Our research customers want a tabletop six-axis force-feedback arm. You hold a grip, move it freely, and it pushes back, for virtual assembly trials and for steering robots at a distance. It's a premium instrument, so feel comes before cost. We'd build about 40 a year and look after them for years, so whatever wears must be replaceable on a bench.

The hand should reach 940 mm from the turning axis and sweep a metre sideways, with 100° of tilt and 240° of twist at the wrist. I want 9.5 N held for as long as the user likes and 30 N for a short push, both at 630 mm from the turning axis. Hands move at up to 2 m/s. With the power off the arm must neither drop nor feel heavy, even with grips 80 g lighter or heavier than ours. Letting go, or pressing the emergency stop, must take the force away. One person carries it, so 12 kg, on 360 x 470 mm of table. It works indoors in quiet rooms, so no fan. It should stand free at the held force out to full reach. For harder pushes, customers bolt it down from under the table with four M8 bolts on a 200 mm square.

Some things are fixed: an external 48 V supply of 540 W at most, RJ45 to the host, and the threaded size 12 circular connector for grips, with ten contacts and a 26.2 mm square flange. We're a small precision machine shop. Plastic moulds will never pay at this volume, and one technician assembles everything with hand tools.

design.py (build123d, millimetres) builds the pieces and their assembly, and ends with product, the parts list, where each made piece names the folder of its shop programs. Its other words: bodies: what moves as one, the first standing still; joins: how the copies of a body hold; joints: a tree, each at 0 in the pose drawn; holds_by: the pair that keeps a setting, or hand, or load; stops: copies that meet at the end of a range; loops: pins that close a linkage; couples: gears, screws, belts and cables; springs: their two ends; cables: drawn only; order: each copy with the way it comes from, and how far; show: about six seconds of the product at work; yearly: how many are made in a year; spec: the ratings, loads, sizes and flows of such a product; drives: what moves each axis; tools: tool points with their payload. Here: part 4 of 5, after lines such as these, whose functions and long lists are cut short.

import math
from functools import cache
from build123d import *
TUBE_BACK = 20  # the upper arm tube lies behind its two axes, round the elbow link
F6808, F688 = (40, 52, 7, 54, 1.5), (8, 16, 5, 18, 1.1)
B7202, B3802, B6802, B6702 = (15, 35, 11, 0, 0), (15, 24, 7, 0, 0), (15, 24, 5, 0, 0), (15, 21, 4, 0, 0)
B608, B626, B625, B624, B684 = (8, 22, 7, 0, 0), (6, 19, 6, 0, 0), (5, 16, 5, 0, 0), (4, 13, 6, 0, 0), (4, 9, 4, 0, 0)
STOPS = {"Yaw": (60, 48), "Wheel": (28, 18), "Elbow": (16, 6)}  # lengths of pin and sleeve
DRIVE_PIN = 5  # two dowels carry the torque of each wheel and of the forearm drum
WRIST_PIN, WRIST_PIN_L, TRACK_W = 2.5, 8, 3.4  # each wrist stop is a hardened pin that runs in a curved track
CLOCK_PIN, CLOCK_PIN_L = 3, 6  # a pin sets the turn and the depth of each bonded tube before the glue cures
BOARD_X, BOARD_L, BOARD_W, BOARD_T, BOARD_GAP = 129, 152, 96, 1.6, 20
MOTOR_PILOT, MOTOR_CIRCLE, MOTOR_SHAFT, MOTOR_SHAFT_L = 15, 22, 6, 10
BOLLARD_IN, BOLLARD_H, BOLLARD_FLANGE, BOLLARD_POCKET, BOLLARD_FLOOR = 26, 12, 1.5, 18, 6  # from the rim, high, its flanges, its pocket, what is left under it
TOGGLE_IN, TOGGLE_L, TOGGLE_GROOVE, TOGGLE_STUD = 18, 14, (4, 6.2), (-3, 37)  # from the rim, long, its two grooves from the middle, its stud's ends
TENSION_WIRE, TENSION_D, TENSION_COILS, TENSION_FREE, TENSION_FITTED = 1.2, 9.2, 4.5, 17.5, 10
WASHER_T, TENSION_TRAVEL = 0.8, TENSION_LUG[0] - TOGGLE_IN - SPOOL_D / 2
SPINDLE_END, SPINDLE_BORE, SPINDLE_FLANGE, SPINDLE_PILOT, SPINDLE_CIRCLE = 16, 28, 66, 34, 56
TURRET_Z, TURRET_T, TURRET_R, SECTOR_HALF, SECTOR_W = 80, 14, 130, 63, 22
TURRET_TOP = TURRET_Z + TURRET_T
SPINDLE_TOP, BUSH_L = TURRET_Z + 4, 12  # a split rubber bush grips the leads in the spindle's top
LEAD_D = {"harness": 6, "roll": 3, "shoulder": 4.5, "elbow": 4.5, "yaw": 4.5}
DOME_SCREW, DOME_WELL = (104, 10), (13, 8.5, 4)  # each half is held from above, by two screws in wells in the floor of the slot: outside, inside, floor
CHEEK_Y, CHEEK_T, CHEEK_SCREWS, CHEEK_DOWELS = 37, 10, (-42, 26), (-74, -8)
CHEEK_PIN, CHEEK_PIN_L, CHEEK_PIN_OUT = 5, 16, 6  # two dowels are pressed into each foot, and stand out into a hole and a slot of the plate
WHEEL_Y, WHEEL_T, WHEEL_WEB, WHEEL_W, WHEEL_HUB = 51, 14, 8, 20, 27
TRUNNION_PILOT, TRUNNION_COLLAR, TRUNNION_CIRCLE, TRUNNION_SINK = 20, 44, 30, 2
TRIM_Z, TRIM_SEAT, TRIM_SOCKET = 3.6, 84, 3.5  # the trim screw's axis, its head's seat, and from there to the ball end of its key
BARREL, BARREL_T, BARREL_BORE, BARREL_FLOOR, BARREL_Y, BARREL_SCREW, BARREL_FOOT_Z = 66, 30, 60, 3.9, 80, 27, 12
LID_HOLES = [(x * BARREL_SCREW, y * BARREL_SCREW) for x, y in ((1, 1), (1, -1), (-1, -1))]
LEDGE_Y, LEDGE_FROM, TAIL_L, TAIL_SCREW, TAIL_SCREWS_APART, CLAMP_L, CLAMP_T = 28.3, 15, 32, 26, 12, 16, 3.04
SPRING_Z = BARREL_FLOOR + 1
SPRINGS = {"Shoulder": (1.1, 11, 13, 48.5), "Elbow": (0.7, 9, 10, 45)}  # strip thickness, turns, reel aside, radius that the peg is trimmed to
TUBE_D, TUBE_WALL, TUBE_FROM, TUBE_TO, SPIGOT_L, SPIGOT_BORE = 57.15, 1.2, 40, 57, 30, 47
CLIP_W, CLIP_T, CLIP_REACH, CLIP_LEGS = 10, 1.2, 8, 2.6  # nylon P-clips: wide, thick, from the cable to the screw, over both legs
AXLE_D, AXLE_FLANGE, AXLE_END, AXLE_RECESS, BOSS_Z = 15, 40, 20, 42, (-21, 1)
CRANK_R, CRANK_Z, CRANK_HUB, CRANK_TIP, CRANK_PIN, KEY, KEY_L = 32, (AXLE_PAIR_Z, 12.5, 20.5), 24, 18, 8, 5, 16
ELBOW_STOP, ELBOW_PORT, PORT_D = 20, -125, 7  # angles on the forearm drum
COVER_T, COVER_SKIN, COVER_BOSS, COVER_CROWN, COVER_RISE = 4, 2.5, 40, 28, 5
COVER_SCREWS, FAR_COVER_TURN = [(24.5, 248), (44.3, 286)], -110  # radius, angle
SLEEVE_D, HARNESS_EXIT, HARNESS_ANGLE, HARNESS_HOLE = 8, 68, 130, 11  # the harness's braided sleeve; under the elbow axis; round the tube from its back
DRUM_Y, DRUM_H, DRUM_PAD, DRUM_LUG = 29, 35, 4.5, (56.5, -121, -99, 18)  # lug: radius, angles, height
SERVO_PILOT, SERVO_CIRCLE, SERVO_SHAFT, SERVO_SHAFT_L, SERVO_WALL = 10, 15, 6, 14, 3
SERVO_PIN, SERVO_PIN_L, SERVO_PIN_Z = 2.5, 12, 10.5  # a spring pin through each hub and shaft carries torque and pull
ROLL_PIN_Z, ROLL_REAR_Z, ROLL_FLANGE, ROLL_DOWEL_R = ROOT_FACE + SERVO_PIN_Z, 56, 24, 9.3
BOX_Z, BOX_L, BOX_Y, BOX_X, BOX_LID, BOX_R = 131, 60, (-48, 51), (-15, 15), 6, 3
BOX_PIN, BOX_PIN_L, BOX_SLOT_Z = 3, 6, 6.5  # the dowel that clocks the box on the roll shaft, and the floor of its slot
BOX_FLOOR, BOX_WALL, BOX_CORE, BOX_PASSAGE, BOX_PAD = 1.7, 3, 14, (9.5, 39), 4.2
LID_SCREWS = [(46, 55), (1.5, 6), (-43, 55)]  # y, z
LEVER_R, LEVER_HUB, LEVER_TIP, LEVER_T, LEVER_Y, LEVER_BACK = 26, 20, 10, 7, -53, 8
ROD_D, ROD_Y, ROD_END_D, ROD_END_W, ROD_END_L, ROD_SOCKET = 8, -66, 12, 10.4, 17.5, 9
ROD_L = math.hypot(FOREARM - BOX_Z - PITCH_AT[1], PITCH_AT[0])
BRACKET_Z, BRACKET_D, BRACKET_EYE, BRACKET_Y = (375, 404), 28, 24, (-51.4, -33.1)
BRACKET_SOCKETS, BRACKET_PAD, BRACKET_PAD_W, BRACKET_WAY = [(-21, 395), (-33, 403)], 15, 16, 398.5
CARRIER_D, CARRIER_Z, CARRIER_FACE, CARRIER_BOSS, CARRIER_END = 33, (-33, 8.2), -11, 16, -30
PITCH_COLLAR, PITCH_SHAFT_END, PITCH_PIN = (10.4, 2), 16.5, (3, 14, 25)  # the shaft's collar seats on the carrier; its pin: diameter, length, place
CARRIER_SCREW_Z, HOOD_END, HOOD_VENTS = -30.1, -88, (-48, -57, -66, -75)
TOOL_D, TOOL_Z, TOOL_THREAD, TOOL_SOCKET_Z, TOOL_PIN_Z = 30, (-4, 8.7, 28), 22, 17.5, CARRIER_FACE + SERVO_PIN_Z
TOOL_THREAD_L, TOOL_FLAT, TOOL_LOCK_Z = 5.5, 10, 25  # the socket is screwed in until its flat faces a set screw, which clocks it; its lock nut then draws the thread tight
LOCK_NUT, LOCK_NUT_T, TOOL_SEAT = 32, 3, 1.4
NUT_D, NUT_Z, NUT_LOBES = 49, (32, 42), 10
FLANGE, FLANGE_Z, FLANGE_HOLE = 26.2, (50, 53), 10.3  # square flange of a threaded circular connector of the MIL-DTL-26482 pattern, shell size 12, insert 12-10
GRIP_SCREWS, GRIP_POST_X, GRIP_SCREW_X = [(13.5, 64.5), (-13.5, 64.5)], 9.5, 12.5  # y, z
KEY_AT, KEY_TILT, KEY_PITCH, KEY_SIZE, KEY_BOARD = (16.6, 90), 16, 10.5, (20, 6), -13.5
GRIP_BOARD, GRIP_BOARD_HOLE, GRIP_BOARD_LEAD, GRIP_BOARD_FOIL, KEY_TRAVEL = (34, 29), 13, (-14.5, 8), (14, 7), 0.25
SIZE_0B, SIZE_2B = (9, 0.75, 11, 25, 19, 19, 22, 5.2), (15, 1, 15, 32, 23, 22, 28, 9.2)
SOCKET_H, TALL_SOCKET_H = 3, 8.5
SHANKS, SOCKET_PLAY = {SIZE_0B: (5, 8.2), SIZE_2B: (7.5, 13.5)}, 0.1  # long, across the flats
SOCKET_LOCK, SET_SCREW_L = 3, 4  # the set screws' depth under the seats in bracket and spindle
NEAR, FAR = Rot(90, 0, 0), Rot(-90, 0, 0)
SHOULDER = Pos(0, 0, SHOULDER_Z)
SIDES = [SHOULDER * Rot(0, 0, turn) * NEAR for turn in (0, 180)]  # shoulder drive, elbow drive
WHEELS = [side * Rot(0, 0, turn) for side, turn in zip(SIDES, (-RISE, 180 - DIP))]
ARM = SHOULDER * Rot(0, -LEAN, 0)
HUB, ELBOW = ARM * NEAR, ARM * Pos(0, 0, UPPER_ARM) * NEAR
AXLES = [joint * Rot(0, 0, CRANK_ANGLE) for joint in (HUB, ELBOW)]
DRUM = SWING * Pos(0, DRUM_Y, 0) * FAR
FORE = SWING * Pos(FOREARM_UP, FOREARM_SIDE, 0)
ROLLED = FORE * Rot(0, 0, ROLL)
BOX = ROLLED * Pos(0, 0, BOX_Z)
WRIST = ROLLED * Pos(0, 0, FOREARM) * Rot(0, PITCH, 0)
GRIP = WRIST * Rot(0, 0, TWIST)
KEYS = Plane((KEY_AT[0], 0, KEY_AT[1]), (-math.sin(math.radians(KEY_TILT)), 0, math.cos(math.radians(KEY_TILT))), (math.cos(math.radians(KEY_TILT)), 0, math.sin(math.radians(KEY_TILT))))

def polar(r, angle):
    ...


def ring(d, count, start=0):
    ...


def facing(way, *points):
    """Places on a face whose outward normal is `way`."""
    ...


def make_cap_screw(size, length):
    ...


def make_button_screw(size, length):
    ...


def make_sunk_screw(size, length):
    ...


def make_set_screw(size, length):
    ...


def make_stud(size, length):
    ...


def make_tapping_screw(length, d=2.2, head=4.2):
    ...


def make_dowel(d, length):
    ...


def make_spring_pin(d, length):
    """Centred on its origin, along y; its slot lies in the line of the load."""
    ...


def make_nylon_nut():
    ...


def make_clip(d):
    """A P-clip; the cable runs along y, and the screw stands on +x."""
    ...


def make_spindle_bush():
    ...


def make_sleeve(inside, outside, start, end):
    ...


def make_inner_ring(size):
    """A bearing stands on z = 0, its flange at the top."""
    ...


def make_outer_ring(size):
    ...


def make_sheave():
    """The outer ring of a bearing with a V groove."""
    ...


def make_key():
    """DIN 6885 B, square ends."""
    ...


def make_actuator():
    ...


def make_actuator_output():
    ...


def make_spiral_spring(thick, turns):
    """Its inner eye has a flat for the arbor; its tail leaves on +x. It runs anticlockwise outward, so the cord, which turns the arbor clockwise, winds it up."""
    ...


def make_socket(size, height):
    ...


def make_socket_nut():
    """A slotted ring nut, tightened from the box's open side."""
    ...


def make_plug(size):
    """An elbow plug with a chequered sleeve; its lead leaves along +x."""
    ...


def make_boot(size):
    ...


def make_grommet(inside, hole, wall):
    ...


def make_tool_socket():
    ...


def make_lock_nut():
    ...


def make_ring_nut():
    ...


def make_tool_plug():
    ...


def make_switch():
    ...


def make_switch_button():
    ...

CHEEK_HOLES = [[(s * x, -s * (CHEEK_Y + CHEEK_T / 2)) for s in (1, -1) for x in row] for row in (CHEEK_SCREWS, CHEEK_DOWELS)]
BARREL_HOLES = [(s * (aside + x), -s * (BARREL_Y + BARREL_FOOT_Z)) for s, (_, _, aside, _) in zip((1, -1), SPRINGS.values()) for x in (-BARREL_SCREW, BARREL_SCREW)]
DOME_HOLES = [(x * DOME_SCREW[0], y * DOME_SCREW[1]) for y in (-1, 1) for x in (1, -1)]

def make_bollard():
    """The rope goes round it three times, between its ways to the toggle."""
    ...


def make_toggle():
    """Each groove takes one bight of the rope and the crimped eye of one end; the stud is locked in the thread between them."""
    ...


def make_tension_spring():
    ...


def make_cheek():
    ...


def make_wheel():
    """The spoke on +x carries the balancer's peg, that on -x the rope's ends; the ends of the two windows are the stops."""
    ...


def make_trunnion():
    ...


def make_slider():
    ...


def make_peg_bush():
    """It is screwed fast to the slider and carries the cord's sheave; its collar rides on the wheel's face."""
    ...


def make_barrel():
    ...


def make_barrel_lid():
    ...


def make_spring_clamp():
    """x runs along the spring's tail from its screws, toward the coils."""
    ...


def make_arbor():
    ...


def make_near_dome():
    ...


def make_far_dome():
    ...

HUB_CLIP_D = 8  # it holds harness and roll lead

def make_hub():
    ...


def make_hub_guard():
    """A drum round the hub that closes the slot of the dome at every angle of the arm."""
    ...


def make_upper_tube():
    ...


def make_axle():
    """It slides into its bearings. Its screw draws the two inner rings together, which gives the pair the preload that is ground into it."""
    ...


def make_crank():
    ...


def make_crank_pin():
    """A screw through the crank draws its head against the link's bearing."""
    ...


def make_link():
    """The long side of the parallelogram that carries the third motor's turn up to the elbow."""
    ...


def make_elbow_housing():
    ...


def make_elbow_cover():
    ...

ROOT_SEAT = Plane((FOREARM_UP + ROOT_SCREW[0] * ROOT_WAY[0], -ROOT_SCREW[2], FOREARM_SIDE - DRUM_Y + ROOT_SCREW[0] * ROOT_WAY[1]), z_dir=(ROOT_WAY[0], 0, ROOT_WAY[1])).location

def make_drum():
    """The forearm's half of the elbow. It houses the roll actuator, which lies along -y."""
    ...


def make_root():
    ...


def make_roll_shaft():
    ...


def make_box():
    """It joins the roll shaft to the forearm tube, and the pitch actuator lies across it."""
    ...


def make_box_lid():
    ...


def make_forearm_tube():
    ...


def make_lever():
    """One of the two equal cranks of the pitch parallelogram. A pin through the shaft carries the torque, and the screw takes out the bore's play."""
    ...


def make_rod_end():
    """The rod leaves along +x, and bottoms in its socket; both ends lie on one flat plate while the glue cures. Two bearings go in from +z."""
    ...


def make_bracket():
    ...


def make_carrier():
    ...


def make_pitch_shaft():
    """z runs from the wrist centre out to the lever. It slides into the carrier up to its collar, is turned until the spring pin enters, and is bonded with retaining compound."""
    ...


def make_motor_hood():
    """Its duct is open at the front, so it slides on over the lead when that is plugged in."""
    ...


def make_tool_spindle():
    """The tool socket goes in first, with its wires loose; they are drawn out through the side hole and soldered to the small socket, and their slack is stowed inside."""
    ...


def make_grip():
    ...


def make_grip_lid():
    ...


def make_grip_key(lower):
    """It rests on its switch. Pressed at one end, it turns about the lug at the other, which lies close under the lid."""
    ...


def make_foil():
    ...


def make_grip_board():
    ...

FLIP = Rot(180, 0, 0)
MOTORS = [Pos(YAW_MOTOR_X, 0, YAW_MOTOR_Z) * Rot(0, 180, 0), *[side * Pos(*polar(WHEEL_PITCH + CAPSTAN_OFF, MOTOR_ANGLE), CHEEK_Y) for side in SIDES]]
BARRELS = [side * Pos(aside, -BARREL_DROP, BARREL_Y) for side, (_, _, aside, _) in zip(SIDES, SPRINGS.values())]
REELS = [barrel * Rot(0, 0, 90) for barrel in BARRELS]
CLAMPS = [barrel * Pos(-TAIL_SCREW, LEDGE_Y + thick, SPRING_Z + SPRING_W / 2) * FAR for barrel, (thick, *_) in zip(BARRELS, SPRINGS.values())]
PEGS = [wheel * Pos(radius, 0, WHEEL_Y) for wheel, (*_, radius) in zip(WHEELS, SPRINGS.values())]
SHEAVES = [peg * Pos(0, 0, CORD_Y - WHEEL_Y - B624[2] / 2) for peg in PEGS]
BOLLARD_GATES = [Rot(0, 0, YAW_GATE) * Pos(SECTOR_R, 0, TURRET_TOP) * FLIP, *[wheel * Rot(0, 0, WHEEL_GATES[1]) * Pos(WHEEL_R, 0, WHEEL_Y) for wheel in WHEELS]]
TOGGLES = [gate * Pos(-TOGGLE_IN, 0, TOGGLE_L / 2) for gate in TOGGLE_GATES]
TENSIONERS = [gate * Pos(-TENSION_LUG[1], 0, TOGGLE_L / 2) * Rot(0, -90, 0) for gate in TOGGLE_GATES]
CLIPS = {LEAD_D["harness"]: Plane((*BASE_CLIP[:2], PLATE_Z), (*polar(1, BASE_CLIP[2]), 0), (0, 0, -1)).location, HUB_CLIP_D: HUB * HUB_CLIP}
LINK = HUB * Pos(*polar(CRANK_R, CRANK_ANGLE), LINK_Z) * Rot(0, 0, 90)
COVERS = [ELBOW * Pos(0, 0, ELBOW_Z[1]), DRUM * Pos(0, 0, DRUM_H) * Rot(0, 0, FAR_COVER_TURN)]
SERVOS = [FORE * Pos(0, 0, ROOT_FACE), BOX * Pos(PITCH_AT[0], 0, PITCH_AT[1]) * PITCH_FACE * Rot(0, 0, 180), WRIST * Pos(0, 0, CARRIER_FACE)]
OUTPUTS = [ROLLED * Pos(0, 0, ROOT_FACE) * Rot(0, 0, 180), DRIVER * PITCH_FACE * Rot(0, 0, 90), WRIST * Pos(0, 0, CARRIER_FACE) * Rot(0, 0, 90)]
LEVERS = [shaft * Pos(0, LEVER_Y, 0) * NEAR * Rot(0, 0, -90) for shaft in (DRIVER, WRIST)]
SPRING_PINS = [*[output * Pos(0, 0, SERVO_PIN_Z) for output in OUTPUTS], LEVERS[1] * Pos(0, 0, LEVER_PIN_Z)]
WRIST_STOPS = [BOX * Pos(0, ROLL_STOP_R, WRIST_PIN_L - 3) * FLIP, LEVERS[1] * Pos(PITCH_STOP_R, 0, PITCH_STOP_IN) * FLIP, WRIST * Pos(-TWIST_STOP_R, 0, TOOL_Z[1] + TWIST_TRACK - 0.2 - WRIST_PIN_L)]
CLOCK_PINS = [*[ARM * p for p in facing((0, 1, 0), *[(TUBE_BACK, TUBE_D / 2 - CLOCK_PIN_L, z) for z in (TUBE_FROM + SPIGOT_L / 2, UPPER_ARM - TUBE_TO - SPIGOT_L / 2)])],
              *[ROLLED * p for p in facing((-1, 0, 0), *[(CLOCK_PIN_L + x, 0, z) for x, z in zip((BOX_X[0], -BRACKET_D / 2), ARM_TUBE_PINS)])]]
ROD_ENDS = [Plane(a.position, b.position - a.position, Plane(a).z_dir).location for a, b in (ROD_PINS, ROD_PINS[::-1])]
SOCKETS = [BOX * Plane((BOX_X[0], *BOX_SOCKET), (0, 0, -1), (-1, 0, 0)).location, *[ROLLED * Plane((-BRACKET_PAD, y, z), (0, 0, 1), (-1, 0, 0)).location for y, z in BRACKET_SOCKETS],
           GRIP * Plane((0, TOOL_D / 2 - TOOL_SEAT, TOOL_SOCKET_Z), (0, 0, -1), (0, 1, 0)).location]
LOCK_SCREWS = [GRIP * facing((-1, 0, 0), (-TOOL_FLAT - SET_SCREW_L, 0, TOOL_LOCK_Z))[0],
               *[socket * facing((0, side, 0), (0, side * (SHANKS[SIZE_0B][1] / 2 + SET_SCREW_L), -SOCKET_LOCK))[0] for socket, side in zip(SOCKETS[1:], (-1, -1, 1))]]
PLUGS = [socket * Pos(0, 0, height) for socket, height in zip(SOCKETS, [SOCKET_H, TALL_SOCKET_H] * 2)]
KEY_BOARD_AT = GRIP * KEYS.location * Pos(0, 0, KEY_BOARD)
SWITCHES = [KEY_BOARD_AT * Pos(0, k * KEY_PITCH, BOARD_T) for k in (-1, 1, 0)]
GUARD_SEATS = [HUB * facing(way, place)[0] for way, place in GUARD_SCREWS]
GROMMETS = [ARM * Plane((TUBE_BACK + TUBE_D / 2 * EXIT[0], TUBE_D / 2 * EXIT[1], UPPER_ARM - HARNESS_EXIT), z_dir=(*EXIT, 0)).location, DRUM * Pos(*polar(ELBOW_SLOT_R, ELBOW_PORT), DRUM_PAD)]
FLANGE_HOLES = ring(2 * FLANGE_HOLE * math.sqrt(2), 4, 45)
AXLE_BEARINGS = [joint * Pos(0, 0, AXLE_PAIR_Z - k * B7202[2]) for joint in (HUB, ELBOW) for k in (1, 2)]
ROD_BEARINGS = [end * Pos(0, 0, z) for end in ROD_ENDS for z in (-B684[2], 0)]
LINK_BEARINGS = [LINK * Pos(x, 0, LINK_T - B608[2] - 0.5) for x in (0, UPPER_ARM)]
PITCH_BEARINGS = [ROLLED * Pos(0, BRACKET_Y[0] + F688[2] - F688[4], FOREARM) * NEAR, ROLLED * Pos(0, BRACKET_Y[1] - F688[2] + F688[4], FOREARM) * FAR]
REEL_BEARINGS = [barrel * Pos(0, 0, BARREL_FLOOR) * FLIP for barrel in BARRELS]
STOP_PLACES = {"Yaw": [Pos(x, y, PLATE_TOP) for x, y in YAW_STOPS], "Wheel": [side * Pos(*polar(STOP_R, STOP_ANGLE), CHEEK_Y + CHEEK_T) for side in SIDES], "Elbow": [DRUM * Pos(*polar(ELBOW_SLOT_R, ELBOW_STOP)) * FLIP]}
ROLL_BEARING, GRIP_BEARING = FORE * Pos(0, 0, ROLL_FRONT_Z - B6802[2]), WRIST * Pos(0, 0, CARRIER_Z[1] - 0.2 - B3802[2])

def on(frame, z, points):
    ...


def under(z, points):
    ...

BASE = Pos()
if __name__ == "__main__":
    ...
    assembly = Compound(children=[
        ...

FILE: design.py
        *[p * make_cap_screw(4, 12) for p in on(BASE, TURRET_TOP - 7.5, ring(SPINDLE_CIRCLE, 6))],  # Turret screw
        *[p * Pos(-BOLLARD_IN, 0, BOLLARD_FLOOR) * make_bollard() for p in BOLLARD_GATES],  # Bollard
        *[p * Pos(-BOLLARD_IN, 0) * FLIP * make_sunk_screw(4, 14) for p in BOLLARD_GATES],  # Bollard screw
        *[p * make_toggle() for p in TOGGLES],  # Rope toggle
        *[p * Pos(-TOGGLE_STUD[1], 0) * Rot(0, -90, 0) * make_stud(4, TOGGLE_STUD[1] - TOGGLE_STUD[0]) for p in TOGGLES],  # Tension stud
        *[p * make_sleeve(4.3, 6, 0, TENSION_FITTED) for p in TENSIONERS],  # Tension spacer
        *[p * make_tension_spring() for p in TENSIONERS],  # Tension spring
        *[p * Pos(0, 0, TENSION_FITTED) * make_sleeve(4.3, 9, 0, WASHER_T) for p in TENSIONERS],  # Tension washer
        *[p * Pos(0, 0, TENSION_FITTED + WASHER_T) * make_nylon_nut() for p in TENSIONERS],  # Tension nut
        Pos(0, 0, SPINDLE_TOP) * make_spindle_bush(),  # Spindle bush-1
        CLIPS[LEAD_D["harness"]] * make_clip(LEAD_D["harness"]),  # Base clip-1
        CLIPS[HUB_CLIP_D] * make_clip(HUB_CLIP_D),  # Hub clip-1
        *[p * Pos(d / 2 + CLIP_REACH, 0, CLIP_LEGS) * make_button_screw(4, 8) for d, p in CLIPS.items()],  # Clip screw
        *[p * make_peg_bush() for p in PEGS],  # Peg bush
        *[p * make_sheave() for p in SHEAVES],  # Cord sheave outer
        *[p * make_inner_ring(B624) for p in SHEAVES],  # Cord sheave inner
        *[p * Pos(0, 0, B624[2]) * make_button_screw(4, 25) for p in SHEAVES],  # Peg screw
        *[side * Pos(0, 0, CHEEK_Y) * make_cheek() for side in SIDES],  # Cheek
        *[p * make_cap_screw(5, 25) for p in under(TURRET_Z, CHEEK_HOLES[0])],  # Cheek screw
        *[p * make_dowel(CHEEK_PIN, CHEEK_PIN_L) for p in on(BASE, TURRET_TOP - CHEEK_PIN_OUT, CHEEK_HOLES[1])],  # Cheek dowel
        *[p * make_trunnion() for p in WHEELS],  # Trunnion
        *[p * Pos(0, 0, WHEEL_Y) * make_wheel() for p in WHEELS],  # Wheel
        *[p * make_cap_screw(4, 35) for wheel in WHEELS for p in on(wheel, WHEEL_Y + WHEEL_WEB, ring(TRUNNION_CIRCLE, 4, 45))],  # Wheel screw
        *[p * make_dowel(DRIVE_PIN, 35) for wheel in WHEELS for p in on(wheel, WHEEL_Y + WHEEL_WEB - 35, ring(TRUNNION_CIRCLE, 2))],  # Wheel dowel
        *[p * Pos(0, 0, 0.2) * make_slider() for p in PEGS],  # Balance slider
        *[p * facing((1, 0, 0), (TRIM_SEAT, 0, WHEEL_Y + TRIM_Z))[0] * make_cap_screw(4, 25) for p in WHEELS],  # Balance screw
        *[p * make_barrel() for p in BARRELS],  # Spring barrel
        *[p * make_cap_screw(4, 20) for p in under(TURRET_Z, BARREL_HOLES)],  # Barrel screw
        *[p * make_outer_ring(F688) for p in REEL_BEARINGS + PITCH_BEARINGS],  # Small bearing outer
        *[p * make_inner_ring(F688) for p in REEL_BEARINGS + PITCH_BEARINGS],  # Small bearing inner
        *[p * make_arbor() for p in REELS],  # Spring arbor
        REELS[0] * Pos(0, 0, SPRING_Z) * make_spiral_spring(*SPRINGS["Shoulder"][:2]),  # Shoulder spring-1
        REELS[1] * Pos(0, 0, SPRING_Z) * make_spiral_spring(*SPRINGS["Elbow"][:2]),  # Elbow spring-1
        *[p * make_spring_clamp() for p in CLAMPS],  # Spring clamp
        *[p * make_cap_screw(4, 10) for clamp in CLAMPS for p in on(clamp, CLAMP_T, ring(TAIL_SCREWS_APART, 2, 90))],  # Spring clamp screw
        *[p * Pos(0, 0, BARREL_T) * make_barrel_lid() for p in BARRELS],  # Barrel lid
        *[p * make_cap_screw(3, 8) for barrel in BARRELS for p in on(barrel, BARREL_T + 3, LID_HOLES)],  # Barrel lid screw
        *[p * Pos(0, 0, BARREL_T) * make_outer_ring(B626) for p in BARRELS],  # Pin bearing outer
        *[p * Pos(0, 0, BARREL_T) * make_inner_ring(B626) for p in BARRELS],  # Pin bearing inner
        SHOULDER * make_near_dome(),  # Near dome-1
        SHOULDER * make_far_dome(),  # Far dome-1
        *[p * make_cap_screw(4, 12) for p in on(BASE, TURRET_TOP + DOME_WELL[2], DOME_HOLES)],  # Dome screw
        HUB * make_hub(),  # Shoulder hub-1
        HUB * make_hub_guard(),  # Hub guard-1
        *[p * Pos(0, 0, 3) * make_cap_screw(3, 8) for p in GUARD_SEATS],  # Guard screw
        ARM * Pos(TUBE_BACK, 0, TUBE_FROM) * make_upper_tube(),  # Upper arm tube-1
        ELBOW * make_elbow_housing(),  # Elbow housing-1
        *[p * make_dowel(CLOCK_PIN, CLOCK_PIN_L) for p in CLOCK_PINS],  # Clocking pin
        GROMMETS[0] * make_grommet(SLEEVE_D, HARNESS_HOLE, 6),  # Harness grommet-1
        *[p * make_outer_ring(B7202) for p in AXLE_BEARINGS],  # Axle bearing outer
        *[p * make_inner_ring(B7202) for p in AXLE_BEARINGS],  # Axle bearing inner
        *[p * make_axle() for p in AXLES],  # Axle
        *[p * make_crank() for p in AXLES],  # Elbow crank
        *[p * Pos(AXLE_D / 2 - 3, 0, AXLE_END - KEY_L) * make_key() for p in AXLES],  # Axle key
        *[p * Pos(0, 0, CRANK_Z[2]) * make_sleeve(6.4, 18, 0, 1.6) for p in AXLES],  # Axle washer
        *[p * Pos(0, 0, CRANK_Z[2] + 1.6) * make_button_screw(6, 12) for p in AXLES],  # Axle screw
        *[p * Pos(CRANK_R, 0, 0) * make_crank_pin() for p in AXLES],  # Crank pin
        *[p * Pos(CRANK_R, 0, CRANK_Z[2]) * make_sunk_screw(4, 14) for p in AXLES],  # Crank screw
        LINK * make_link(),  # Elbow link-1
        *[p * make_outer_ring(B608) for p in LINK_BEARINGS],  # Link bearing outer
        *[p * make_inner_ring(B608) for p in LINK_BEARINGS],  # Link bearing inner
        *[p * make_elbow_cover() for p in COVERS],  # Elbow cover
        *[p * make_sunk_screw(3, 8) for cover in COVERS for p in on(cover, COVER_T, [polar(*screw) for screw in COVER_SCREWS])],  # Cover screw
        DRUM * make_drum(),  # Forearm drum-1
        GROMMETS[1] * make_grommet(3.5, PORT_D - 2, DRUM_PAD),  # Lead grommet-1
        *[p * make_sunk_screw(4, 10) for p in on(DRUM, DRUM_PAD, ring(TRUNNION_CIRCLE, 4, 45))],  # Drum screw
        *[p * make_dowel(DRIVE_PIN, 10) for p in on(DRUM, DRUM_PAD - 10, ring(TRUNNION_CIRCLE, 2, 90))],  # Drum dowel
        FORE * make_root(),  # Forearm root-1
        DRUM * ROOT_SEAT * make_sunk_screw(4, 10),  # Root screw-1
        FORE * Pos(0, 0, ROLL_REAR_Z) * make_outer_ring(B6702),  # Roll bearing outer-1
        FORE * Pos(0, 0, ROLL_REAR_Z) * make_inner_ring(B6702),  # Roll bearing inner-1
        ROLL_BEARING * make_outer_ring(B6802),  # Root bearing outer-1
        ROLL_BEARING * make_inner_ring(B6802),  # Root bearing inner-1
        *[p * make_actuator() for p in SERVOS],  # Wrist actuator
        *[p * make_actuator_output() for p in OUTPUTS],  # Actuator output
        *[p * make_cap_screw(2.5, 6) for servo in SERVOS for p in on(servo, SERVO_WALL, ring(SERVO_CIRCLE, 4, 45))],  # Actuator screw
        ROLLED * make_roll_shaft(),  # Roll shaft-1
        *[p * make_spring_pin(SERVO_PIN, SERVO_PIN_L) for p in SPRING_PINS],  # Cross pin
        *[p * make_dowel(WRIST_PIN, WRIST_PIN_L) for p in WRIST_STOPS],  # Wrist stop pin
        BOX * make_box(),  # Forearm box-1
        BOX * Pos(0, 0, BOX_PASSAGE[0]) * make_sunk_screw(6, 16),  # Box screw-1
        BOX * Pos(0, ROLL_DOWEL_R, -0.5) * make_dowel(BOX_PIN, BOX_PIN_L),  # Box dowel-1
        BOX * make_box_lid(),  # Box lid-1
        *[BOX * p * make_sunk_screw(3, 10) for p in facing((1, 0, 0), *[(BOX_X[1] + BOX_LID, y, z) for y, z in LID_SCREWS])],  # Box lid screw
        ROLLED * make_forearm_tube(),  # Forearm tube-1
        *[p * make_lever() for p in LEVERS],  # Pitch lever
        *[p * facing((-1, 0, 0), (-SERVO_SHAFT / 2 - 5.5, 0, LEVER_T / 2))[0] * make_button_screw(3, 6) for p in LEVERS],  # Lever screw
        *[p * make_rod_end() for p in ROD_ENDS],  # Rod end
        ROD_ENDS[0] * Rot(0, 90, 0) * make_sleeve(ROD_D - 2, ROD_D, ROD_END_L - ROD_SOCKET, ROD_L - ROD_END_L + ROD_SOCKET),  # Pitch rod-1
        *[p * make_outer_ring(B684) for p in ROD_BEARINGS],  # Rod bearing outer
        *[p * make_inner_ring(B684) for p in ROD_BEARINGS],  # Rod bearing inner
        *[p * Pos(0, 0, B684[2]) * make_button_screw(4, 16) for p in ROD_ENDS],  # Rod screw
        *[p * make_sleeve(4.1, 5.5, LEVER_T - LEVER_Y + ROD_Y, -B684[2]) for p in ROD_ENDS],  # Rod spacer
        ROLLED * make_bracket(),  # Wrist bracket-1
        ROLLED * facing((0, 1, 0), (0, BRACKET_D / 2 - 0.5, BRACKET_WAY))[0] * make_set_screw(6, 5),  # Bracket plug-1
        ROLLED * Pos(0, 0, BRACKET_WAY) * NEAR * make_sleeve(4.3, 5.04, 6, 14),  # Wire bush-1
        *[p * make_sleeve(7.6, 8.34, -12.5, -6.5) for p in SOCKETS[1:3]],  # Socket bush
        SOCKETS[0] * make_socket(SIZE_2B, SOCKET_H),  # Harness socket-1
        SOCKETS[0] * Pos(0, 0, -BOX_PAD) * FLIP * make_socket_nut(),  # Harness socket nut-1
        PLUGS[0] * make_plug(SIZE_2B),  # Harness plug-1
        PLUGS[0] * make_boot(SIZE_2B),  # Harness boot-1
        SOCKETS[2] * make_socket(SIZE_0B, SOCKET_H),  # Socket-1
        *[p * make_socket(SIZE_0B, TALL_SOCKET_H) for p in SOCKETS[1::2]],  # Tall socket
        *[p * make_plug(SIZE_0B) for p in PLUGS[1:]],  # Elbow plug
        *[p * make_boot(SIZE_0B) for p in PLUGS[1:]],  # Plug boot
        WRIST * make_carrier(),  # Wrist carrier-1
        WRIST * NEAR * Rot(0, 0, 90) * make_pitch_shaft(),  # Pitch shaft-1
        WRIST * Pos(0, -PITCH_PIN[2], 0) * NEAR * make_spring_pin(*PITCH_PIN[:2]),  # Pitch shaft pin-1
        LEVERS[1] * make_sleeve(8, 11, -0.5, 0),  # Pitch shim-1
        WRIST * make_motor_hood(),  # Motor hood-1
        WRIST * facing((1, 0, 0), (CARRIER_D / 2, 0, CARRIER_SCREW_Z))[0] * make_button_screw(3, 4),  # Hood screw-1
        GRIP_BEARING * make_outer_ring(B3802),  # Grip bearing outer-1
        GRIP_BEARING * make_inner_ring(B3802),  # Grip bearing inner-1

        GRIP * make_tool_spindle(),  # Tool spindle-1
        GRIP * make_tool_socket(),  # Tool socket-1
        GRIP * make_lock_nut(),  # Tool socket nut-1
        *[p * make_set_screw(3, SET_SCREW_L) for p in LOCK_SCREWS],  # Socket lock screw
        GRIP * make_ring_nut(),  # Ring nut-1
        GRIP * make_tool_plug(),  # Tool plug-1
        *[p * FLIP * make_sleeve(3, 4, -4, 0) for p in on(GRIP, FLANGE_Z[1], FLANGE_HOLES)],  # Grip insert
        *[p * FLIP * make_cap_screw(3, 6) for p in on(GRIP, FLANGE_Z[0], FLANGE_HOLES)],  # Flange screw
        GRIP * make_grip(),  # Grip-1
        GRIP * make_grip_lid(),  # Grip lid-1
        GRIP * make_foil(),  # Grip electrode-1
        *[GRIP * p * make_tapping_screw(9.5) for p in facing((1, 0, 0), *[(GRIP_SCREW_X, y, z) for y, z in GRIP_SCREWS])],  # Grip lid screw
        KEY_BOARD_AT * make_grip_board(),  # Grip board-1
        *[p * make_tapping_screw(6.5) for p in on(KEY_BOARD_AT, BOARD_T, [(GRIP_BOARD_HOLE, 0), (-GRIP_BOARD_HOLE, 0)])],  # Grip board screw
        *[p * make_switch() for p in SWITCHES],  # Key switch
        *[p * make_switch_button() for p in SWITCHES],  # Switch button
        *[GRIP * KEYS.location * Pos(0, k * KEY_PITCH, -1.5) * make_grip_key(1.5) for k in (-1, 1)],  # Side key
        GRIP * KEYS.location * make_grip_key(0),  # Clutch key-1
    ])


def point(frame, *at):
    return [round(v, 3) for v in (frame * Pos(*(at or (0, 0, 0)))).position]


def way(frame, *along):
    return [round(v, 6) for v in ((frame * Pos(*(along or (0, 0, 1)))).position - frame.position).normalized()]


def copies(name, *numbers):
    """Copies by their numbers; a pair of numbers in brackets is a run."""
    runs = [range(n[0], n[1] + 1) if isinstance(n, tuple) else [n] for n in numbers]
    return [f"{name}-{k}" for run in runs for k in run]


def each(number, *names):
    return [f"{name}-{number}" for name in names]


def bearing(name, number):
    return each(number, name + " outer", name + " inner")


def put(what, frame=Pos(), along=(0, 0, 1), travel=40):
    return {"put": [what] if isinstance(what, str) else what, "from": way(frame, *along), "travel": travel}


def led(what, frame, *moves):
    """A way in by several straight moves, from the place outward."""
    return {"put": [what] if isinstance(what, str) else what, "path": [[round(v, 3) for v in (frame * Pos(*move)).position - frame.position] for move in moves]}


def group(name, first, *steps):
    return {"group": name, "steps": [{"put": [first] if isinstance(first, str) else first}, *steps]}


def hinge(name, on_body, moves, frame, axis=(0, 0, 1), limits=None, now=0, **more):
    joint = {"name": name, "type": "hinge", "on": on_body, "moves": moves, "at": point(frame), "axis": way(frame, *axis), **more}
    return {**joint, "range": [limits[0] - now, limits[1] - now]} if limits else joint


def push(name, on_body, frame, travel):
    return {"name": name, "type": "slide", "on": on_body, "moves": name, "at": point(frame), "axis": way(frame, 0, 0, -1), "range": [0, travel]}


def cable(d, *stops, finish="black rubber"):
    return {"d": d, "finish": finish, "through": [[body, point(frame, *at), way(frame, *along)] for body, frame, at, along in stops]}


def made(material, finish, **more):
    return {"material": material, "finish": finish, **more}


def bought(name, material, finish, grams, *threads, **more):
    listed = [{"male": male, "d": d, "pitch": pitch, "from": list(start), "to": list(end)} for male, d, pitch, start, end in threads]
    return {"bought": name, "material": material, "finish": finish, "grams": grams, **({"threads": listed} if listed else {}), **more}


ALU, STEEL, TOUGH, WORLD = "aluminium 6061-T6", "stainless steel 303", "alloy steel 42CrMo4", Pos()
SILVER, SATIN, BLACK, BRIGHT = "#c3c7d0 paint", "#a2a3ab paint", "#0c0c0e paint", "aluminium"
OUT, IN, X, Y, Z = (0, 0, 1), (0, 0, -1), (1, 0, 0), (0, 1, 0), (0, 0, 1)
MADE = {
    "Base plate": made(ALU, BRIGHT), "Lower shell": made("PA12", BLACK), "Upper shell": made("PA12", BLACK), "Connector panel": made("aluminium 5052-H32", BLACK), "Drive board": made("FR4", "green plastic"),
    "Yaw housing": made(ALU, BRIGHT), "Yaw spindle": made("aluminium 7075-T6", BRIGHT), "Motor stand": made(ALU, BRIGHT), "Capstan": made(TOUGH, "blackened steel"), "Turret plate": made(ALU, BRIGHT),
    "Bollard": made(STEEL, "stainless steel"), "Cheek": made(ALU, BRIGHT), "Trunnion": made("aluminium 7075-T6", BRIGHT), "Wheel": made(ALU, BRIGHT), "Balance slider": made("brass C360", "brass"),
    "Spring barrel": made(ALU, BRIGHT), "Spring arbor": made(STEEL, "stainless steel"), "Barrel lid": made(ALU, BRIGHT), "Near dome": made("PA12", SILVER), "Far dome": made("PA12", SILVER),
    "Shoulder hub": made(ALU, BRIGHT), "Hub guard": made("PA12", BLACK), "Upper arm tube": made(ALU, BLACK), "Elbow housing": made("aluminium A356", SATIN), "Axle": made(TOUGH, "blackened steel"),
    "Crank pin": made(TOUGH, "blackened steel"), "Elbow crank": made("aluminium 7075-T6", BRIGHT), "Elbow link": made("aluminium 7075-T6", BRIGHT), "Elbow cover": made(ALU, SATIN), "Forearm drum": made(ALU, SATIN),
    "Forearm root": made(ALU, BRIGHT), "Roll shaft": made("aluminium 7075-T6", BRIGHT), "Forearm box": made(ALU, "#aeb4be paint"), "Box lid": made(ALU, "#aeb4be paint"), "Pitch lever": made("aluminium 7075-T6", BRIGHT),
    "Rod end": made(ALU, BRIGHT), "Wrist bracket": made("aluminium A356", "#d6d9e0 paint"), "Wrist carrier": made(ALU, BRIGHT), "Pitch shaft": made(TOUGH, "blackened steel"), "Motor hood": made("PA12", "#aeb4be paint"),
    "Tool spindle": made(ALU, BRIGHT), "Grip": made("PA12", BLACK), "Grip lid": made("PA12", BLACK), "Grip board": made("FR4", "green plastic"), "Side key": made("PA12", BLACK), "Clutch key": made("PA12", "white paint"),
    "Capstan bracket": made(ALU, BRIGHT), "Peg bush": made(STEEL, "stainless steel"), "Mounting post": made(ALU, BRIGHT),
    "Rope toggle": made(STEEL, "stainless steel"), "Tension spring": made("spring steel", "steel"), "Spring clamp": made("mild steel S235", "zinc steel"),
}
STANDARD = {  # screws on shafts and in the arm go in with medium thread locker
    "Foot screw": "ISO4762 M4x35", "Shell insert": "INSERT M4x8", "Shell screw": "ISO4762 M4x25", "Handle screw": "ISO4762 M6x30", "Post screw": "ISO7380 M8x25", "Panel screw": "ISO7380 M3x6", "Board screw": "ISO7380 M3x6",
    "Housing screw": "ISO4762 M5x16", "Stand screw": "ISO7380 M5x20", "Motor screw": "ISO4762 M3x14", "Capstan screw": "ISO4026 M4x4", "Capstan bracket screw": "ISO4762 M4x40", "Turret screw": "ISO4762 M4x12",
    "Bollard screw": "ISO10642 M4x14", "Peg screw": "ISO7380 M4x25", "Cheek screw": "ISO4762 M5x25", "Cheek dowel": "ISO2338 5x16", "Wheel screw": "ISO4762 M4x35", "Wheel dowel": "ISO2338 5x35", "Balance screw": "ISO4762 M4x25",
    "Barrel screw": "ISO4762 M4x20", "Barrel lid screw": "ISO4762 M3x8", "Dome screw": "ISO4762 M4x12", "Guard screw": "ISO4762 M3x8", "Axle screw": "ISO7380 M6x12", "Crank screw": "ISO10642 M4x14",
    "Cover screw": "ISO10642 M3x8", "Drum screw": "ISO10642 M4x10", "Drum dowel": "ISO2338 5x10", "Root screw": "ISO10642 M4x10", "Actuator screw": "ISO4762 M2.5x6", "Clocking pin": "ISO2338 3x6", "Box screw": "ISO10642 M6x16", "Box dowel": "ISO2338 3x6",
    "Box lid screw": "ISO10642 M3x10", "Lever screw": "ISO7380 M3x6", "Rod screw": "ISO7380 M4x16", "Bracket plug": "ISO4026 M6x5", "Hood screw": "ISO7380 M3x4",
    "Tension stud": "ROD M4x40", "Tension washer": "ISO7089 M4", "Tension nut": "ISO10511 M4", "Clip screw": "ISO7380 M4x8", "Spring clamp screw": "ISO4762 M4x10",
    "Socket lock screw": "ISO4026 M3x4", "Grip insert": "INSERT M3x4", "Flange screw": "ISO4762 M3x6", "Grip lid screw": "TAPPING 2.2x9.5", "Grip board screw": "TAPPING 2.2x6.5",
    **{f"{name} bearing {part}": f"BEARING {size}" for name, size in (("Pin", 626), ("Link", 608), ("Rod", 684), ("Capstan", 625), ("Root", 6802)) for part in ("outer", "inner")},
}
BRIGHT_SCREWS = ["Cover screw", "Box lid screw", "Lever screw", "Rod screw", "Hood screw"]
BEARINGS = {"Main bearing": ("flanged ball bearing F6808-2Z 40x52x7", 33), "Small bearing": ("flanged ball bearing F688-2Z 8x16x5", 4.5), "Roll bearing": ("ball bearing 6702-2Z 15x21x4", 3.3),
            "Axle bearing": ("angular contact ball bearing 7202 B 15x35x11, ground for pairing back to back with light preload", 45),
            "Grip bearing": ("double row angular contact ball bearing 3802-2Z 15x24x7", 9), "Cord sheave": ("ball bearing with V groove V624ZZ 4x13x6", 4)}
ROPE_NAME = "stainless wire rope 0.5 mm, 7 x 49, pre-stretched drive cord, 144 N, laced in six strands"
MOTOR_NAME = "ironless DC motor 40 x 71, 48 V, 150 W, 0.19 N m, with optical encoder 10000 counts and RS-422 line driver"
SERVO_NAME = "servo actuator 22 mm, 48 V, 20 W, with RS-422 encoder and strain wave gear size 8, 50 to 1, 1 N m, shaft with flat and cross hole"
PLUG_NAME = "push-pull circular connector 0B, 9 pins and screen: panel socket, elbow plug and bend relief for cable 4.5"
HARNESS_PLUG_NAME = "push-pull circular connector 2B, 16 pins and screen: panel socket with ring nut, elbow plug and bend relief for cable 8"
TOOL_NAME = "threaded circular connector size 12, 10 pins, socket with lock nut and lobed coupling nut"
SWITCH_NAME = "tactile switch 6 x 6 x 5, surface mount, 3.5 N"
KEY_NAMES = {"left key": "Side key-1", "right key": "Side key-2", "clutch key": "Clutch key-1"}
BUTTON_NAMES = {"Calibration button": ("panel push button 16 mm, momentary, flush, 3 A", "stainless steel"), "Power button": ("panel push button 16 mm, latching, flush, 3 A", "#1f9a4a plastic")}
UNITS = {
    "Foot": bought("rubber foot 20 x 10, screw hole M4, 9 kg", "rubber", "black rubber", 3),
    "Handle": bought("bridge handle, 110 centres, for M6 screws", "PA6-GF30", "black plastic", 52),
    "Board standoff": bought("hexagon standoff M3 x 20, male and female", "brass", "nickel", 4, (True, 3, 0.5, (0, 0, 0), (0, 0, -6)), (False, 3, 0.5, (0, 0, BOARD_GAP), (0, 0, BOARD_GAP - 7.5))),
    "Supply socket": bought("48 V DC supply socket: header for a terminal plug, 2 poles, 5.08 pitch, 12 A", "PBT-GF30", "green plastic", 1.2),
    "Host socket": bought("RJ45 socket with magnetics, shielded, for board mounting, two pegs", "PBT-GF30", "nickel", 7),
    "Stop socket": bought("stop chain socket: header for a terminal plug, 2 poles, 3.5 pitch", "PBT-GF30", "green plastic", 0.6),
    **{f"{name} stop pin": bought(f"hardened dowel pin ISO 8734 8 x {pin}", "bearing steel 100Cr6", "steel", round(0.39 * pin, 1)) for name, (pin, _) in STOPS.items()},
    **{f"{name} buffer": bought(f"polyurethane rubber tube 8 x 12, 90 Shore A, cut to {sleeve}", "rubber", "black rubber", round(0.075 * sleeve, 1)) for name, (_, sleeve) in STOPS.items()},
    "Wrist stop pin": bought("hardened dowel pin ISO 8734 2.5 x 8", "bearing steel 100Cr6", "steel", 0.3),
    "Cross pin": bought("slotted spring pin ISO 8752 2.5 x 12, heavy duty, 4.38 kN", "spring steel", "blackened steel", 0.28, flexible=True),
    "Pitch shaft pin": bought("slotted spring pin ISO 8752 3 x 14, heavy duty, 6.32 kN", "spring steel", "blackened steel", 0.48, flexible=True),
    "Tension spacer": bought("spacer tube 4.3 x 6 x 10", "stainless steel 303", "stainless steel", 1.1),
    "Spindle bush": bought("split rubber grommet insert 28, four holes for cables 3 to 6", "rubber EPDM", "black rubber", 9),
    **{name: bought(f"nylon P-clip {d} mm, 10 wide, M4, black", "PA6", "black plastic", grams, flexible=True) for name, d, grams in zip(("Base clip", "Hub clip"), CLIPS, (0.65, 0.75))},
    "Spindle nut": bought("slotted precision lock nut M40 x 1.5", "steel", "blackened steel", 47, (False, 40, 1.5, (0, 0, 0), (0, 0, -7))),
    "Motor": bought(MOTOR_NAME, "steel", "blackened steel", 400, *[(False, 3, 0.5, (x, y, 0), (x, y, -5.5)) for x, y in ring(MOTOR_CIRCLE, 4, 45)]),
    "Motor rotor": bought(MOTOR_NAME, "steel", "steel", 110),
    "Yaw rope": bought(ROPE_NAME, "stainless steel 316", "stainless steel", 2.4, flexible=True),
    "Wheel rope": bought(ROPE_NAME, "stainless steel 316", "stainless steel", 4.4, flexible=True),
    "Shoulder spring": bought("spiral spring, strip 24 x 1.1, 11 turns, tail with two holes, 5 N m", "spring steel", "blackened steel", 254),
    "Elbow spring": bought("spiral spring, strip 24 x 0.7, 9 turns, tail with two holes, 2 N m", "spring steel", "blackened steel", 134, flexible=True),
    "Harness grommet": bought("rubber grommet 8 x 11, wall 6", "rubber EPDM", "black rubber", 0.6),
    "Lead grommet": bought("rubber grommet 3.5 x 5, wall 4.5", "rubber EPDM", "black rubber", 0.2),
    "Axle key": bought("parallel key DIN 6885 B 5x5x16", "steel", "steel", 3),
    "Axle washer": bought("large washer ISO 7093 M6 x 18", "steel", "zinc steel", 2.8),
    "Pitch shim": bought("shim ring 8 x 11 x 0.5, picked in steps of 0.05 for the end play", "steel", "steel", 0.2),
    "Rod spacer": bought("precision spacer 4.1 x 5.5 x 2", "stainless steel 303", "stainless steel", 0.17),
    "Wire bush": bought("PTFE tube 4.3 x 5, cut to 8, as a cable bush", "PTFE", "white plastic", 0.1),
    "Socket bush": bought("PTFE tube 7.6 x 8.3, cut to 6, as a cable bush", "PTFE", "white plastic", 0.12),
    "Grip electrode": bought("self-adhesive copper foil tape, 30 wide, with a soldered lead", "copper", "copper", 0.9, flexible=True),
    "Wrist actuator": bought(SERVO_NAME, "steel", "blackened steel", 125, *[(False, 2.5, 0.45, (x, y, 0), (x, y, -4.5)) for x, y in ring(SERVO_CIRCLE, 4, 45)]),
    "Actuator output": bought(SERVO_NAME, "steel", "steel", 20),
    "Forearm tube": bought("carbon fibre tube 22 x 19, cut to 222 and drilled", "carbon fibre", "#1b1b1d plastic", 33),
    "Pitch rod": bought("carbon fibre tube 8 x 6, cut to 331", "carbon fibre", "#1b1b1d plastic", 11),
    **{name: bought(PLUG_NAME, "brass", "chrome", grams) for name, grams in (("Socket", 3), ("Tall socket", 6))},
    "Harness socket": bought(HARNESS_PLUG_NAME, "brass", "chrome", 9, (True, *SIZE_2B[:2], (0, 0, 0), (0, 0, -SHANKS[SIZE_2B][0]))),
    "Harness socket nut": bought(HARNESS_PLUG_NAME, "brass", "nickel", 1.5, (False, *SIZE_2B[:2], (0, 0, 0), (0, 0, 2.5))),
    "Harness plug": bought(HARNESS_PLUG_NAME, "brass", "chrome", 36),
    "Harness boot": bought(HARNESS_PLUG_NAME, "TPU", "black plastic", 2),
    "Elbow plug": bought(PLUG_NAME, "brass", "chrome", 13),
    "Plug boot": bought(PLUG_NAME, "TPU", "black plastic", 1),
    "Tool socket": bought(TOOL_NAME, "aluminium", "black paint", 14, (True, TOOL_THREAD, 1, (0, 0, NUT_Z[0] - 0.1), (0, 0, TOOL_Z[2] - TOOL_THREAD_L))),
    "Tool socket nut": bought(TOOL_NAME, "aluminium", "black paint", 4, (False, TOOL_THREAD, 1, (0, 0, TOOL_Z[2]), (0, 0, TOOL_Z[2] + LOCK_NUT_T))),
    "Ring nut": bought(TOOL_NAME, "PA6-GF30", "black plastic", 19, (False, 22, 1.25, (0, 0, NUT_Z[1] + 3), (0, 0, NUT_Z[0] + 2.5))),
    "Tool plug": bought("threaded circular connector size 12, 10 pins, square flange receptacle", "aluminium", "black paint", 14, (True, 22, 1.25, (0, 0, NUT_Z[0] + 4), (0, 0, FLANGE_Z[0] - 2))),
    "Key switch": bought(SWITCH_NAME, "PA6", "black plastic", 0.25),
    "Switch button": bought(SWITCH_NAME, "acetal (POM)", "grey plastic", 0.03),
    **{f"{name} {part}": bought(kind, "steel", "steel", round(grams * share, 1)) for name, (kind, grams) in BEARINGS.items() for part, share in (("outer", 0.65), ("inner", 0.35))},
    **{name: bought(kind, "stainless steel 304", "stainless steel", 13.7, (True, 16, 1, (0, 0, 0), (0, 0, -15))) for name, (kind, _) in BUTTON_NAMES.items()},
    **{name + " cap": bought(kind, "stainless steel 304", finish, 2.3) for name, (kind, finish) in BUTTON_NAMES.items()},
    **{name + " nut": bought(kind, "brass", "nickel", 2.4, (False, 16, 1, (0, 0, -2), (0, 0, -5))) for name, (kind, _) in BUTTON_NAMES.items()},
}


def rope_ends(k):
    """On the turret plate (1) and on the wheels (2, 3)."""
    return each(k, "Bollard", "Bollard screw", "Tension spacer", "Tension spring")


def wheel_parts(k):
    """What turns with the shoulder wheel (1) or the elbow wheel (2)."""
    return [*each(k, "Wheel", "Trunnion", "Balance slider", "Balance screw", "Peg bush", "Cord sheave inner", "Cord sheave outer", "Peg screw"), *copies("Wheel screw", (4 * k - 3, 4 * k)), *copies("Wheel dowel", 2 * k - 1, 2 * k),
            *rope_ends(k + 1), f"Main bearing inner-{k + 2}"]


def axle_parts(k):
    """What turns with the axle in the shoulder (1) or in the elbow (2)."""
    return [*each(k, "Axle", "Elbow crank", "Axle key", "Axle washer", "Axle screw", "Crank pin", "Crank screw"), *copies("Axle bearing inner", 2 * k - 1, 2 * k), f"Link bearing inner-{k}"]


def plug_parts(k):
    """On the box (0), on the bracket (1, 2) and on the tool spindle (3)."""
    return [("Tall socket-1", "Socket-1", "Tall socket-2")[k - 1], *each(k, "Elbow plug", "Plug boot")] if k else each(1, "Harness socket", "Harness plug", "Harness boot")


def lever_parts(k):
    return [*each(k, "Pitch lever", "Lever screw", "Rod screw", "Rod spacer"), *copies("Rod bearing inner", 2 * k - 1, 2 * k), f"Cross pin-{2 * k}"]


ROPE_BODIES = {"yaw tensioner": "turret", "shoulder tensioner": "upper arm", "elbow tensioner": "elbow wheel"}
BODIES = {
    "base": ["Base plate-1"],
    "turret": [*each(1, "Turret plate", "Yaw spindle", "Spindle nut", "Near dome", "Far dome", "Shoulder spring", "Elbow spring", "Spindle bush"), *rope_ends(1), *copies("Main bearing inner", 1, 2), *copies("Main bearing outer", 3, 4), *copies("Turret screw", (1, 6)),
               *[c for name in ("Spring clamp", "Cheek", "Wheel rope", "Spring barrel", "Barrel lid", "Wheel stop pin", "Wheel buffer", "Small bearing outer", "Pin bearing outer") for c in copies(name, 1, 2)],
               *[c for name in ("Cheek screw", "Cheek dowel", "Barrel screw", "Spring clamp screw", "Dome screw") for c in copies(name, (1, 4))], *copies("Barrel lid screw", (1, 6)), *copies("Motor screw", (5, 12)),
               *[c for name in ("Motor", "Capstan bracket", "Capstan bearing outer") for c in copies(name, 2, 3)], *copies("Capstan bracket screw", (3, 6))],
    **{f"{name} rotor": each(k, "Motor rotor", "Capstan", "Capstan screw", "Capstan bearing inner") for k, name in enumerate(("yaw", "shoulder", "elbow"), 1)},
    **{f"{name} reel": each(k, "Spring arbor", "Small bearing inner", "Pin bearing inner") for k, name in enumerate(("shoulder", "elbow"), 1)},
    "upper arm": [*wheel_parts(1), *each(1, "Shoulder hub", "Hub guard", "Upper arm tube", "Elbow housing", "Harness grommet", "Elbow cover", "Hub clip"), "Clip screw-2", *copies("Guard screw", (1, 3)), *copies("Cover screw", 1, 2), *copies("Axle bearing outer", (1, 4)),
                  *copies("Clocking pin", 1, 2)],
    "elbow wheel": [*wheel_parts(2), *axle_parts(1)],
    **{name: each(k, "Rope toggle", "Tension stud", "Tension washer", "Tension nut") for k, name in enumerate(ROPE_BODIES, 1)},
    "elbow link": ["Elbow link-1", *copies("Link bearing outer", 1, 2)],
    "forearm": [*axle_parts(2), *each(1, "Forearm drum", "Lead grommet", "Elbow stop pin", "Elbow buffer", "Forearm root", "Root screw", "Roll bearing outer", "Root bearing outer", "Wrist actuator"), "Elbow cover-2", *copies("Cover screw", 3, 4), *copies("Drum screw", (1, 4)),
                *copies("Drum dowel", 1, 2), *copies("Actuator screw", (1, 4))],
    "rolled forearm": [*each(1, "Actuator output", "Roll shaft", "Roll bearing inner", "Root bearing inner", "Cross pin", "Wrist stop pin", "Forearm box", "Box screw", "Box dowel", "Box lid", "Forearm tube", "Wrist bracket", "Bracket plug", "Wire bush"),
                       "Wrist actuator-2", *copies("Actuator screw", (5, 8)), *copies("Box lid screw", (1, 3)), *copies("Small bearing outer", 3, 4), *copies("Socket bush", 1, 2), *copies("Clocking pin", 3, 4), *plug_parts(0), *plug_parts(1), *plug_parts(2),
                       "Harness socket nut-1", *copies("Socket lock screw", 2, 3)],
    "pitch lever": ["Actuator output-2", *lever_parts(1)],
    "pitch rod": ["Pitch rod-1", *copies("Rod end", 1, 2), *copies("Rod bearing outer", (1, 4))],
    "wrist": [*each(1, "Wrist carrier", "Pitch shaft", "Pitch shaft pin", "Pitch shim", "Motor hood", "Hood screw", "Grip bearing outer"), *lever_parts(2), "Wrist actuator-3", *copies("Actuator screw", (9, 12)),
              *copies("Small bearing inner", 3, 4), *copies("Wrist stop pin", 2, 3)],
    "grip": [*each(1, "Tool spindle", "Grip bearing inner", "Tool socket", "Tool socket nut", "Ring nut", "Tool plug", "Grip", "Grip lid", "Grip electrode", "Grip board"), "Actuator output-3", "Cross pin-3", *plug_parts(3), *copies("Socket lock screw", 1, 4),
             *copies("Grip insert", (1, 4)), *copies("Flange screw", (1, 4)), *copies("Key switch", (1, 3)), *[c for name in ("Grip lid screw", "Grip board screw") for c in copies(name, 1, 2)]],
    **{body: [key, f"Switch button-{k}"] for k, (body, key) in enumerate(KEY_NAMES.items(), 1)},
    **{name.lower(): [f"{name} cap-1"] for name in BUTTON_NAMES},
}
SEATS = [  # bearing, its number, housing, shaft
    ("Main bearing", 1, "Yaw housing-1", "Yaw spindle-1"), ("Main bearing", 2, "Yaw housing-1", "Yaw spindle-1"), ("Main bearing", 3, "Cheek-1", "Trunnion-1"), ("Main bearing", 4, "Cheek-2", "Trunnion-2"),
    ("Root bearing", 1, "Forearm root-1", "Roll shaft-1"), ("Roll bearing", 1, "Forearm root-1", "Roll shaft-1"),
    *[seat for k in (1, 2) for seat in (("Small bearing", k, f"Spring barrel-{k}", f"Spring arbor-{k}"), ("Pin bearing", k, f"Barrel lid-{k}", f"Spring arbor-{k}"), ("Link bearing", k, "Elbow link-1", f"Crank pin-{k}"))],
]
BONDED_SEATS = [  # no anvil can back these inner rings: the shaft slides in, with medium-strength retaining compound, which lets go for a change
    *[("Capstan bearing", k, f"Capstan bracket-{k}", f"Capstan-{k}") for k in (1, 2, 3)],
    *[("Small bearing", k, "Wrist bracket-1", "Pitch shaft-1") for k in (3, 4)], ("Grip bearing", 1, "Wrist carrier-1", "Tool spindle-1"),
]
STOP_HOLDERS = {"Yaw": ["Base plate-1"] * 2, "Wheel": copies("Cheek", 1, 2), "Elbow": ["Forearm drum-1"]}
WRIST_STOP_PIECES = {"forearm roll": each(1, "Forearm box", "Forearm root"), "wrist pitch": ["Pitch lever-2", "Wrist bracket-1"], "grip roll": each(1, "Wrist carrier", "Tool spindle")}  # with the pin, with its track
PINNED = [("Roll shaft-1", "Actuator output-1"), ("Pitch lever-1", "Actuator output-2"), ("Tool spindle-1", "Actuator output-3"), ("Pitch lever-2", "Pitch shaft-1")]
JOINS = [  # the inserts are knurled and melted in
    *[[f"{name} {part}-{k}", mate, "press"] for name, k, housing, shaft in SEATS for part, mate in (("outer", housing), ("inner", shaft))],
    *[[f"{name} {part}-{k}", mate, join] for name, k, housing, shaft in BONDED_SEATS for part, mate, join in (("outer", housing, "press"), ("inner", shaft, "glue"))],
    *[[f"Axle bearing outer-{k}", "Shoulder hub-1" if k < 3 else "Elbow housing-1", "glue"] for k in range(1, 5)],  # medium-strength retaining compound
    *[[f"Cross pin-{k}", mate, "press"] for k, mates in enumerate(PINNED, 1) for mate in mates], *[[f"Wrist stop pin-{k}", holder, "press"] for k, (holder, _) in enumerate(WRIST_STOP_PIECES.values(), 1)],
    *[[f"Clocking pin-{k}", mate, "press"] for k, mate in enumerate(each(1, "Shoulder hub", "Elbow housing", "Forearm box", "Wrist bracket"), 1)], ["Grip electrode-1", "Grip-1", "glue"],
    *[[f"Rod bearing outer-{k}", f"Rod end-{(k + 1) // 2}", "press"] for k in range(1, 5)], *[["Pitch rod-1", f"Rod end-{k}", "glue"] for k in (1, 2)],
    *[[c, "Upper shell-1", "press"] for c in copies("Shell insert", (1, 4))], *[[c, "Grip-1", "press"] for c in copies("Grip insert", (1, 4))], *[[f"Cheek dowel-{k}", f"Cheek-{(k + 1) // 2}", "press"] for k in range(1, 5)],
    *[[c, "Grip board-1", "solder"] for c in copies("Key switch", (1, 3))], ["Spindle bush-1", "Yaw spindle-1", "press"],
    *[[*each(k, "Tension stud", "Rope toggle"), "glue"] for k in (1, 2, 3)],  # thread locker
    ["Upper arm tube-1", "Shoulder hub-1", "glue"], ["Upper arm tube-1", "Elbow housing-1", "glue"], ["Forearm tube-1", "Forearm box-1", "glue"],
    ["Forearm tube-1", "Wrist bracket-1", "glue"], ["Box dowel-1", "Roll shaft-1", "press"], *[["Pitch shaft pin-1", mate, "press"] for mate in each(1, "Wrist carrier", "Pitch shaft")], ["Pitch shaft-1", "Wrist carrier-1", "glue"],
    *[[c, "Wrist bracket-1", "press"] for c in ["Wire bush-1", *copies("Socket bush", 1, 2)]], *[[c, "Drive board-1", "solder"] for c in each(1, "Supply socket", "Host socket", "Stop socket")],
    *[[f"Wheel dowel-{k}", f"Trunnion-{(k + 1) // 2}", "press"] for k in range(1, 5)], *[[c, "Forearm drum-1", "press"] for c in copies("Drum dowel", 1, 2)],
    *[[f"{name} stop pin-{k}", mate, "press"] for name, holders in STOP_HOLDERS.items() for k, holder in enumerate(holders, 1) for mate in (holder, f"{name} buffer-{k}")],
]


def stop_steps(name, k):
    return [put(f"{name} {part}-{k}", STOP_PLACES[name][k - 1], travel=STOPS[name][0]) for part in ("stop pin", "buffer")]


def motor_steps(k):
    frame = MOTORS[k - 1]
    return [group(f"motor {k}", each(k, "Motor", "Motor rotor"), put(f"Capstan-{k}", frame), put(f"Capstan screw-{k}", frame, X, 8)), put(f"@motor {k}", frame, IN, 135), put(copies("Motor screw", (4 * k - 3, 4 * k)), frame)]


def outboard_steps(k):
    frame = MOTORS[k - 1]
    return [group(f"capstan bracket {k}", f"Capstan bracket-{k}", put(bearing("Capstan bearing", k), frame, IN, 30)), put(f"@capstan bracket {k}", frame), put(copies("Capstan bracket screw", 2 * k - 1, 2 * k), frame)]


def cheek_steps(k):
    return [group(f"cheek {k}", f"Cheek-{k}", put(copies("Cheek dowel", 2 * k - 1, 2 * k), along=IN, travel=20), *stop_steps("Wheel", k)), put(f"@cheek {k}")]


def axle_bearing_steps(k):
    return [put(bearing("Axle bearing", n), AXLES[k - 1], IN) for n in (2 * k - 1, 2 * k)]


def crank_steps(k):
    return [put(f"{name}-{k}", AXLES[k - 1]) for name in ("Axle key", "Axle washer", "Axle screw")]
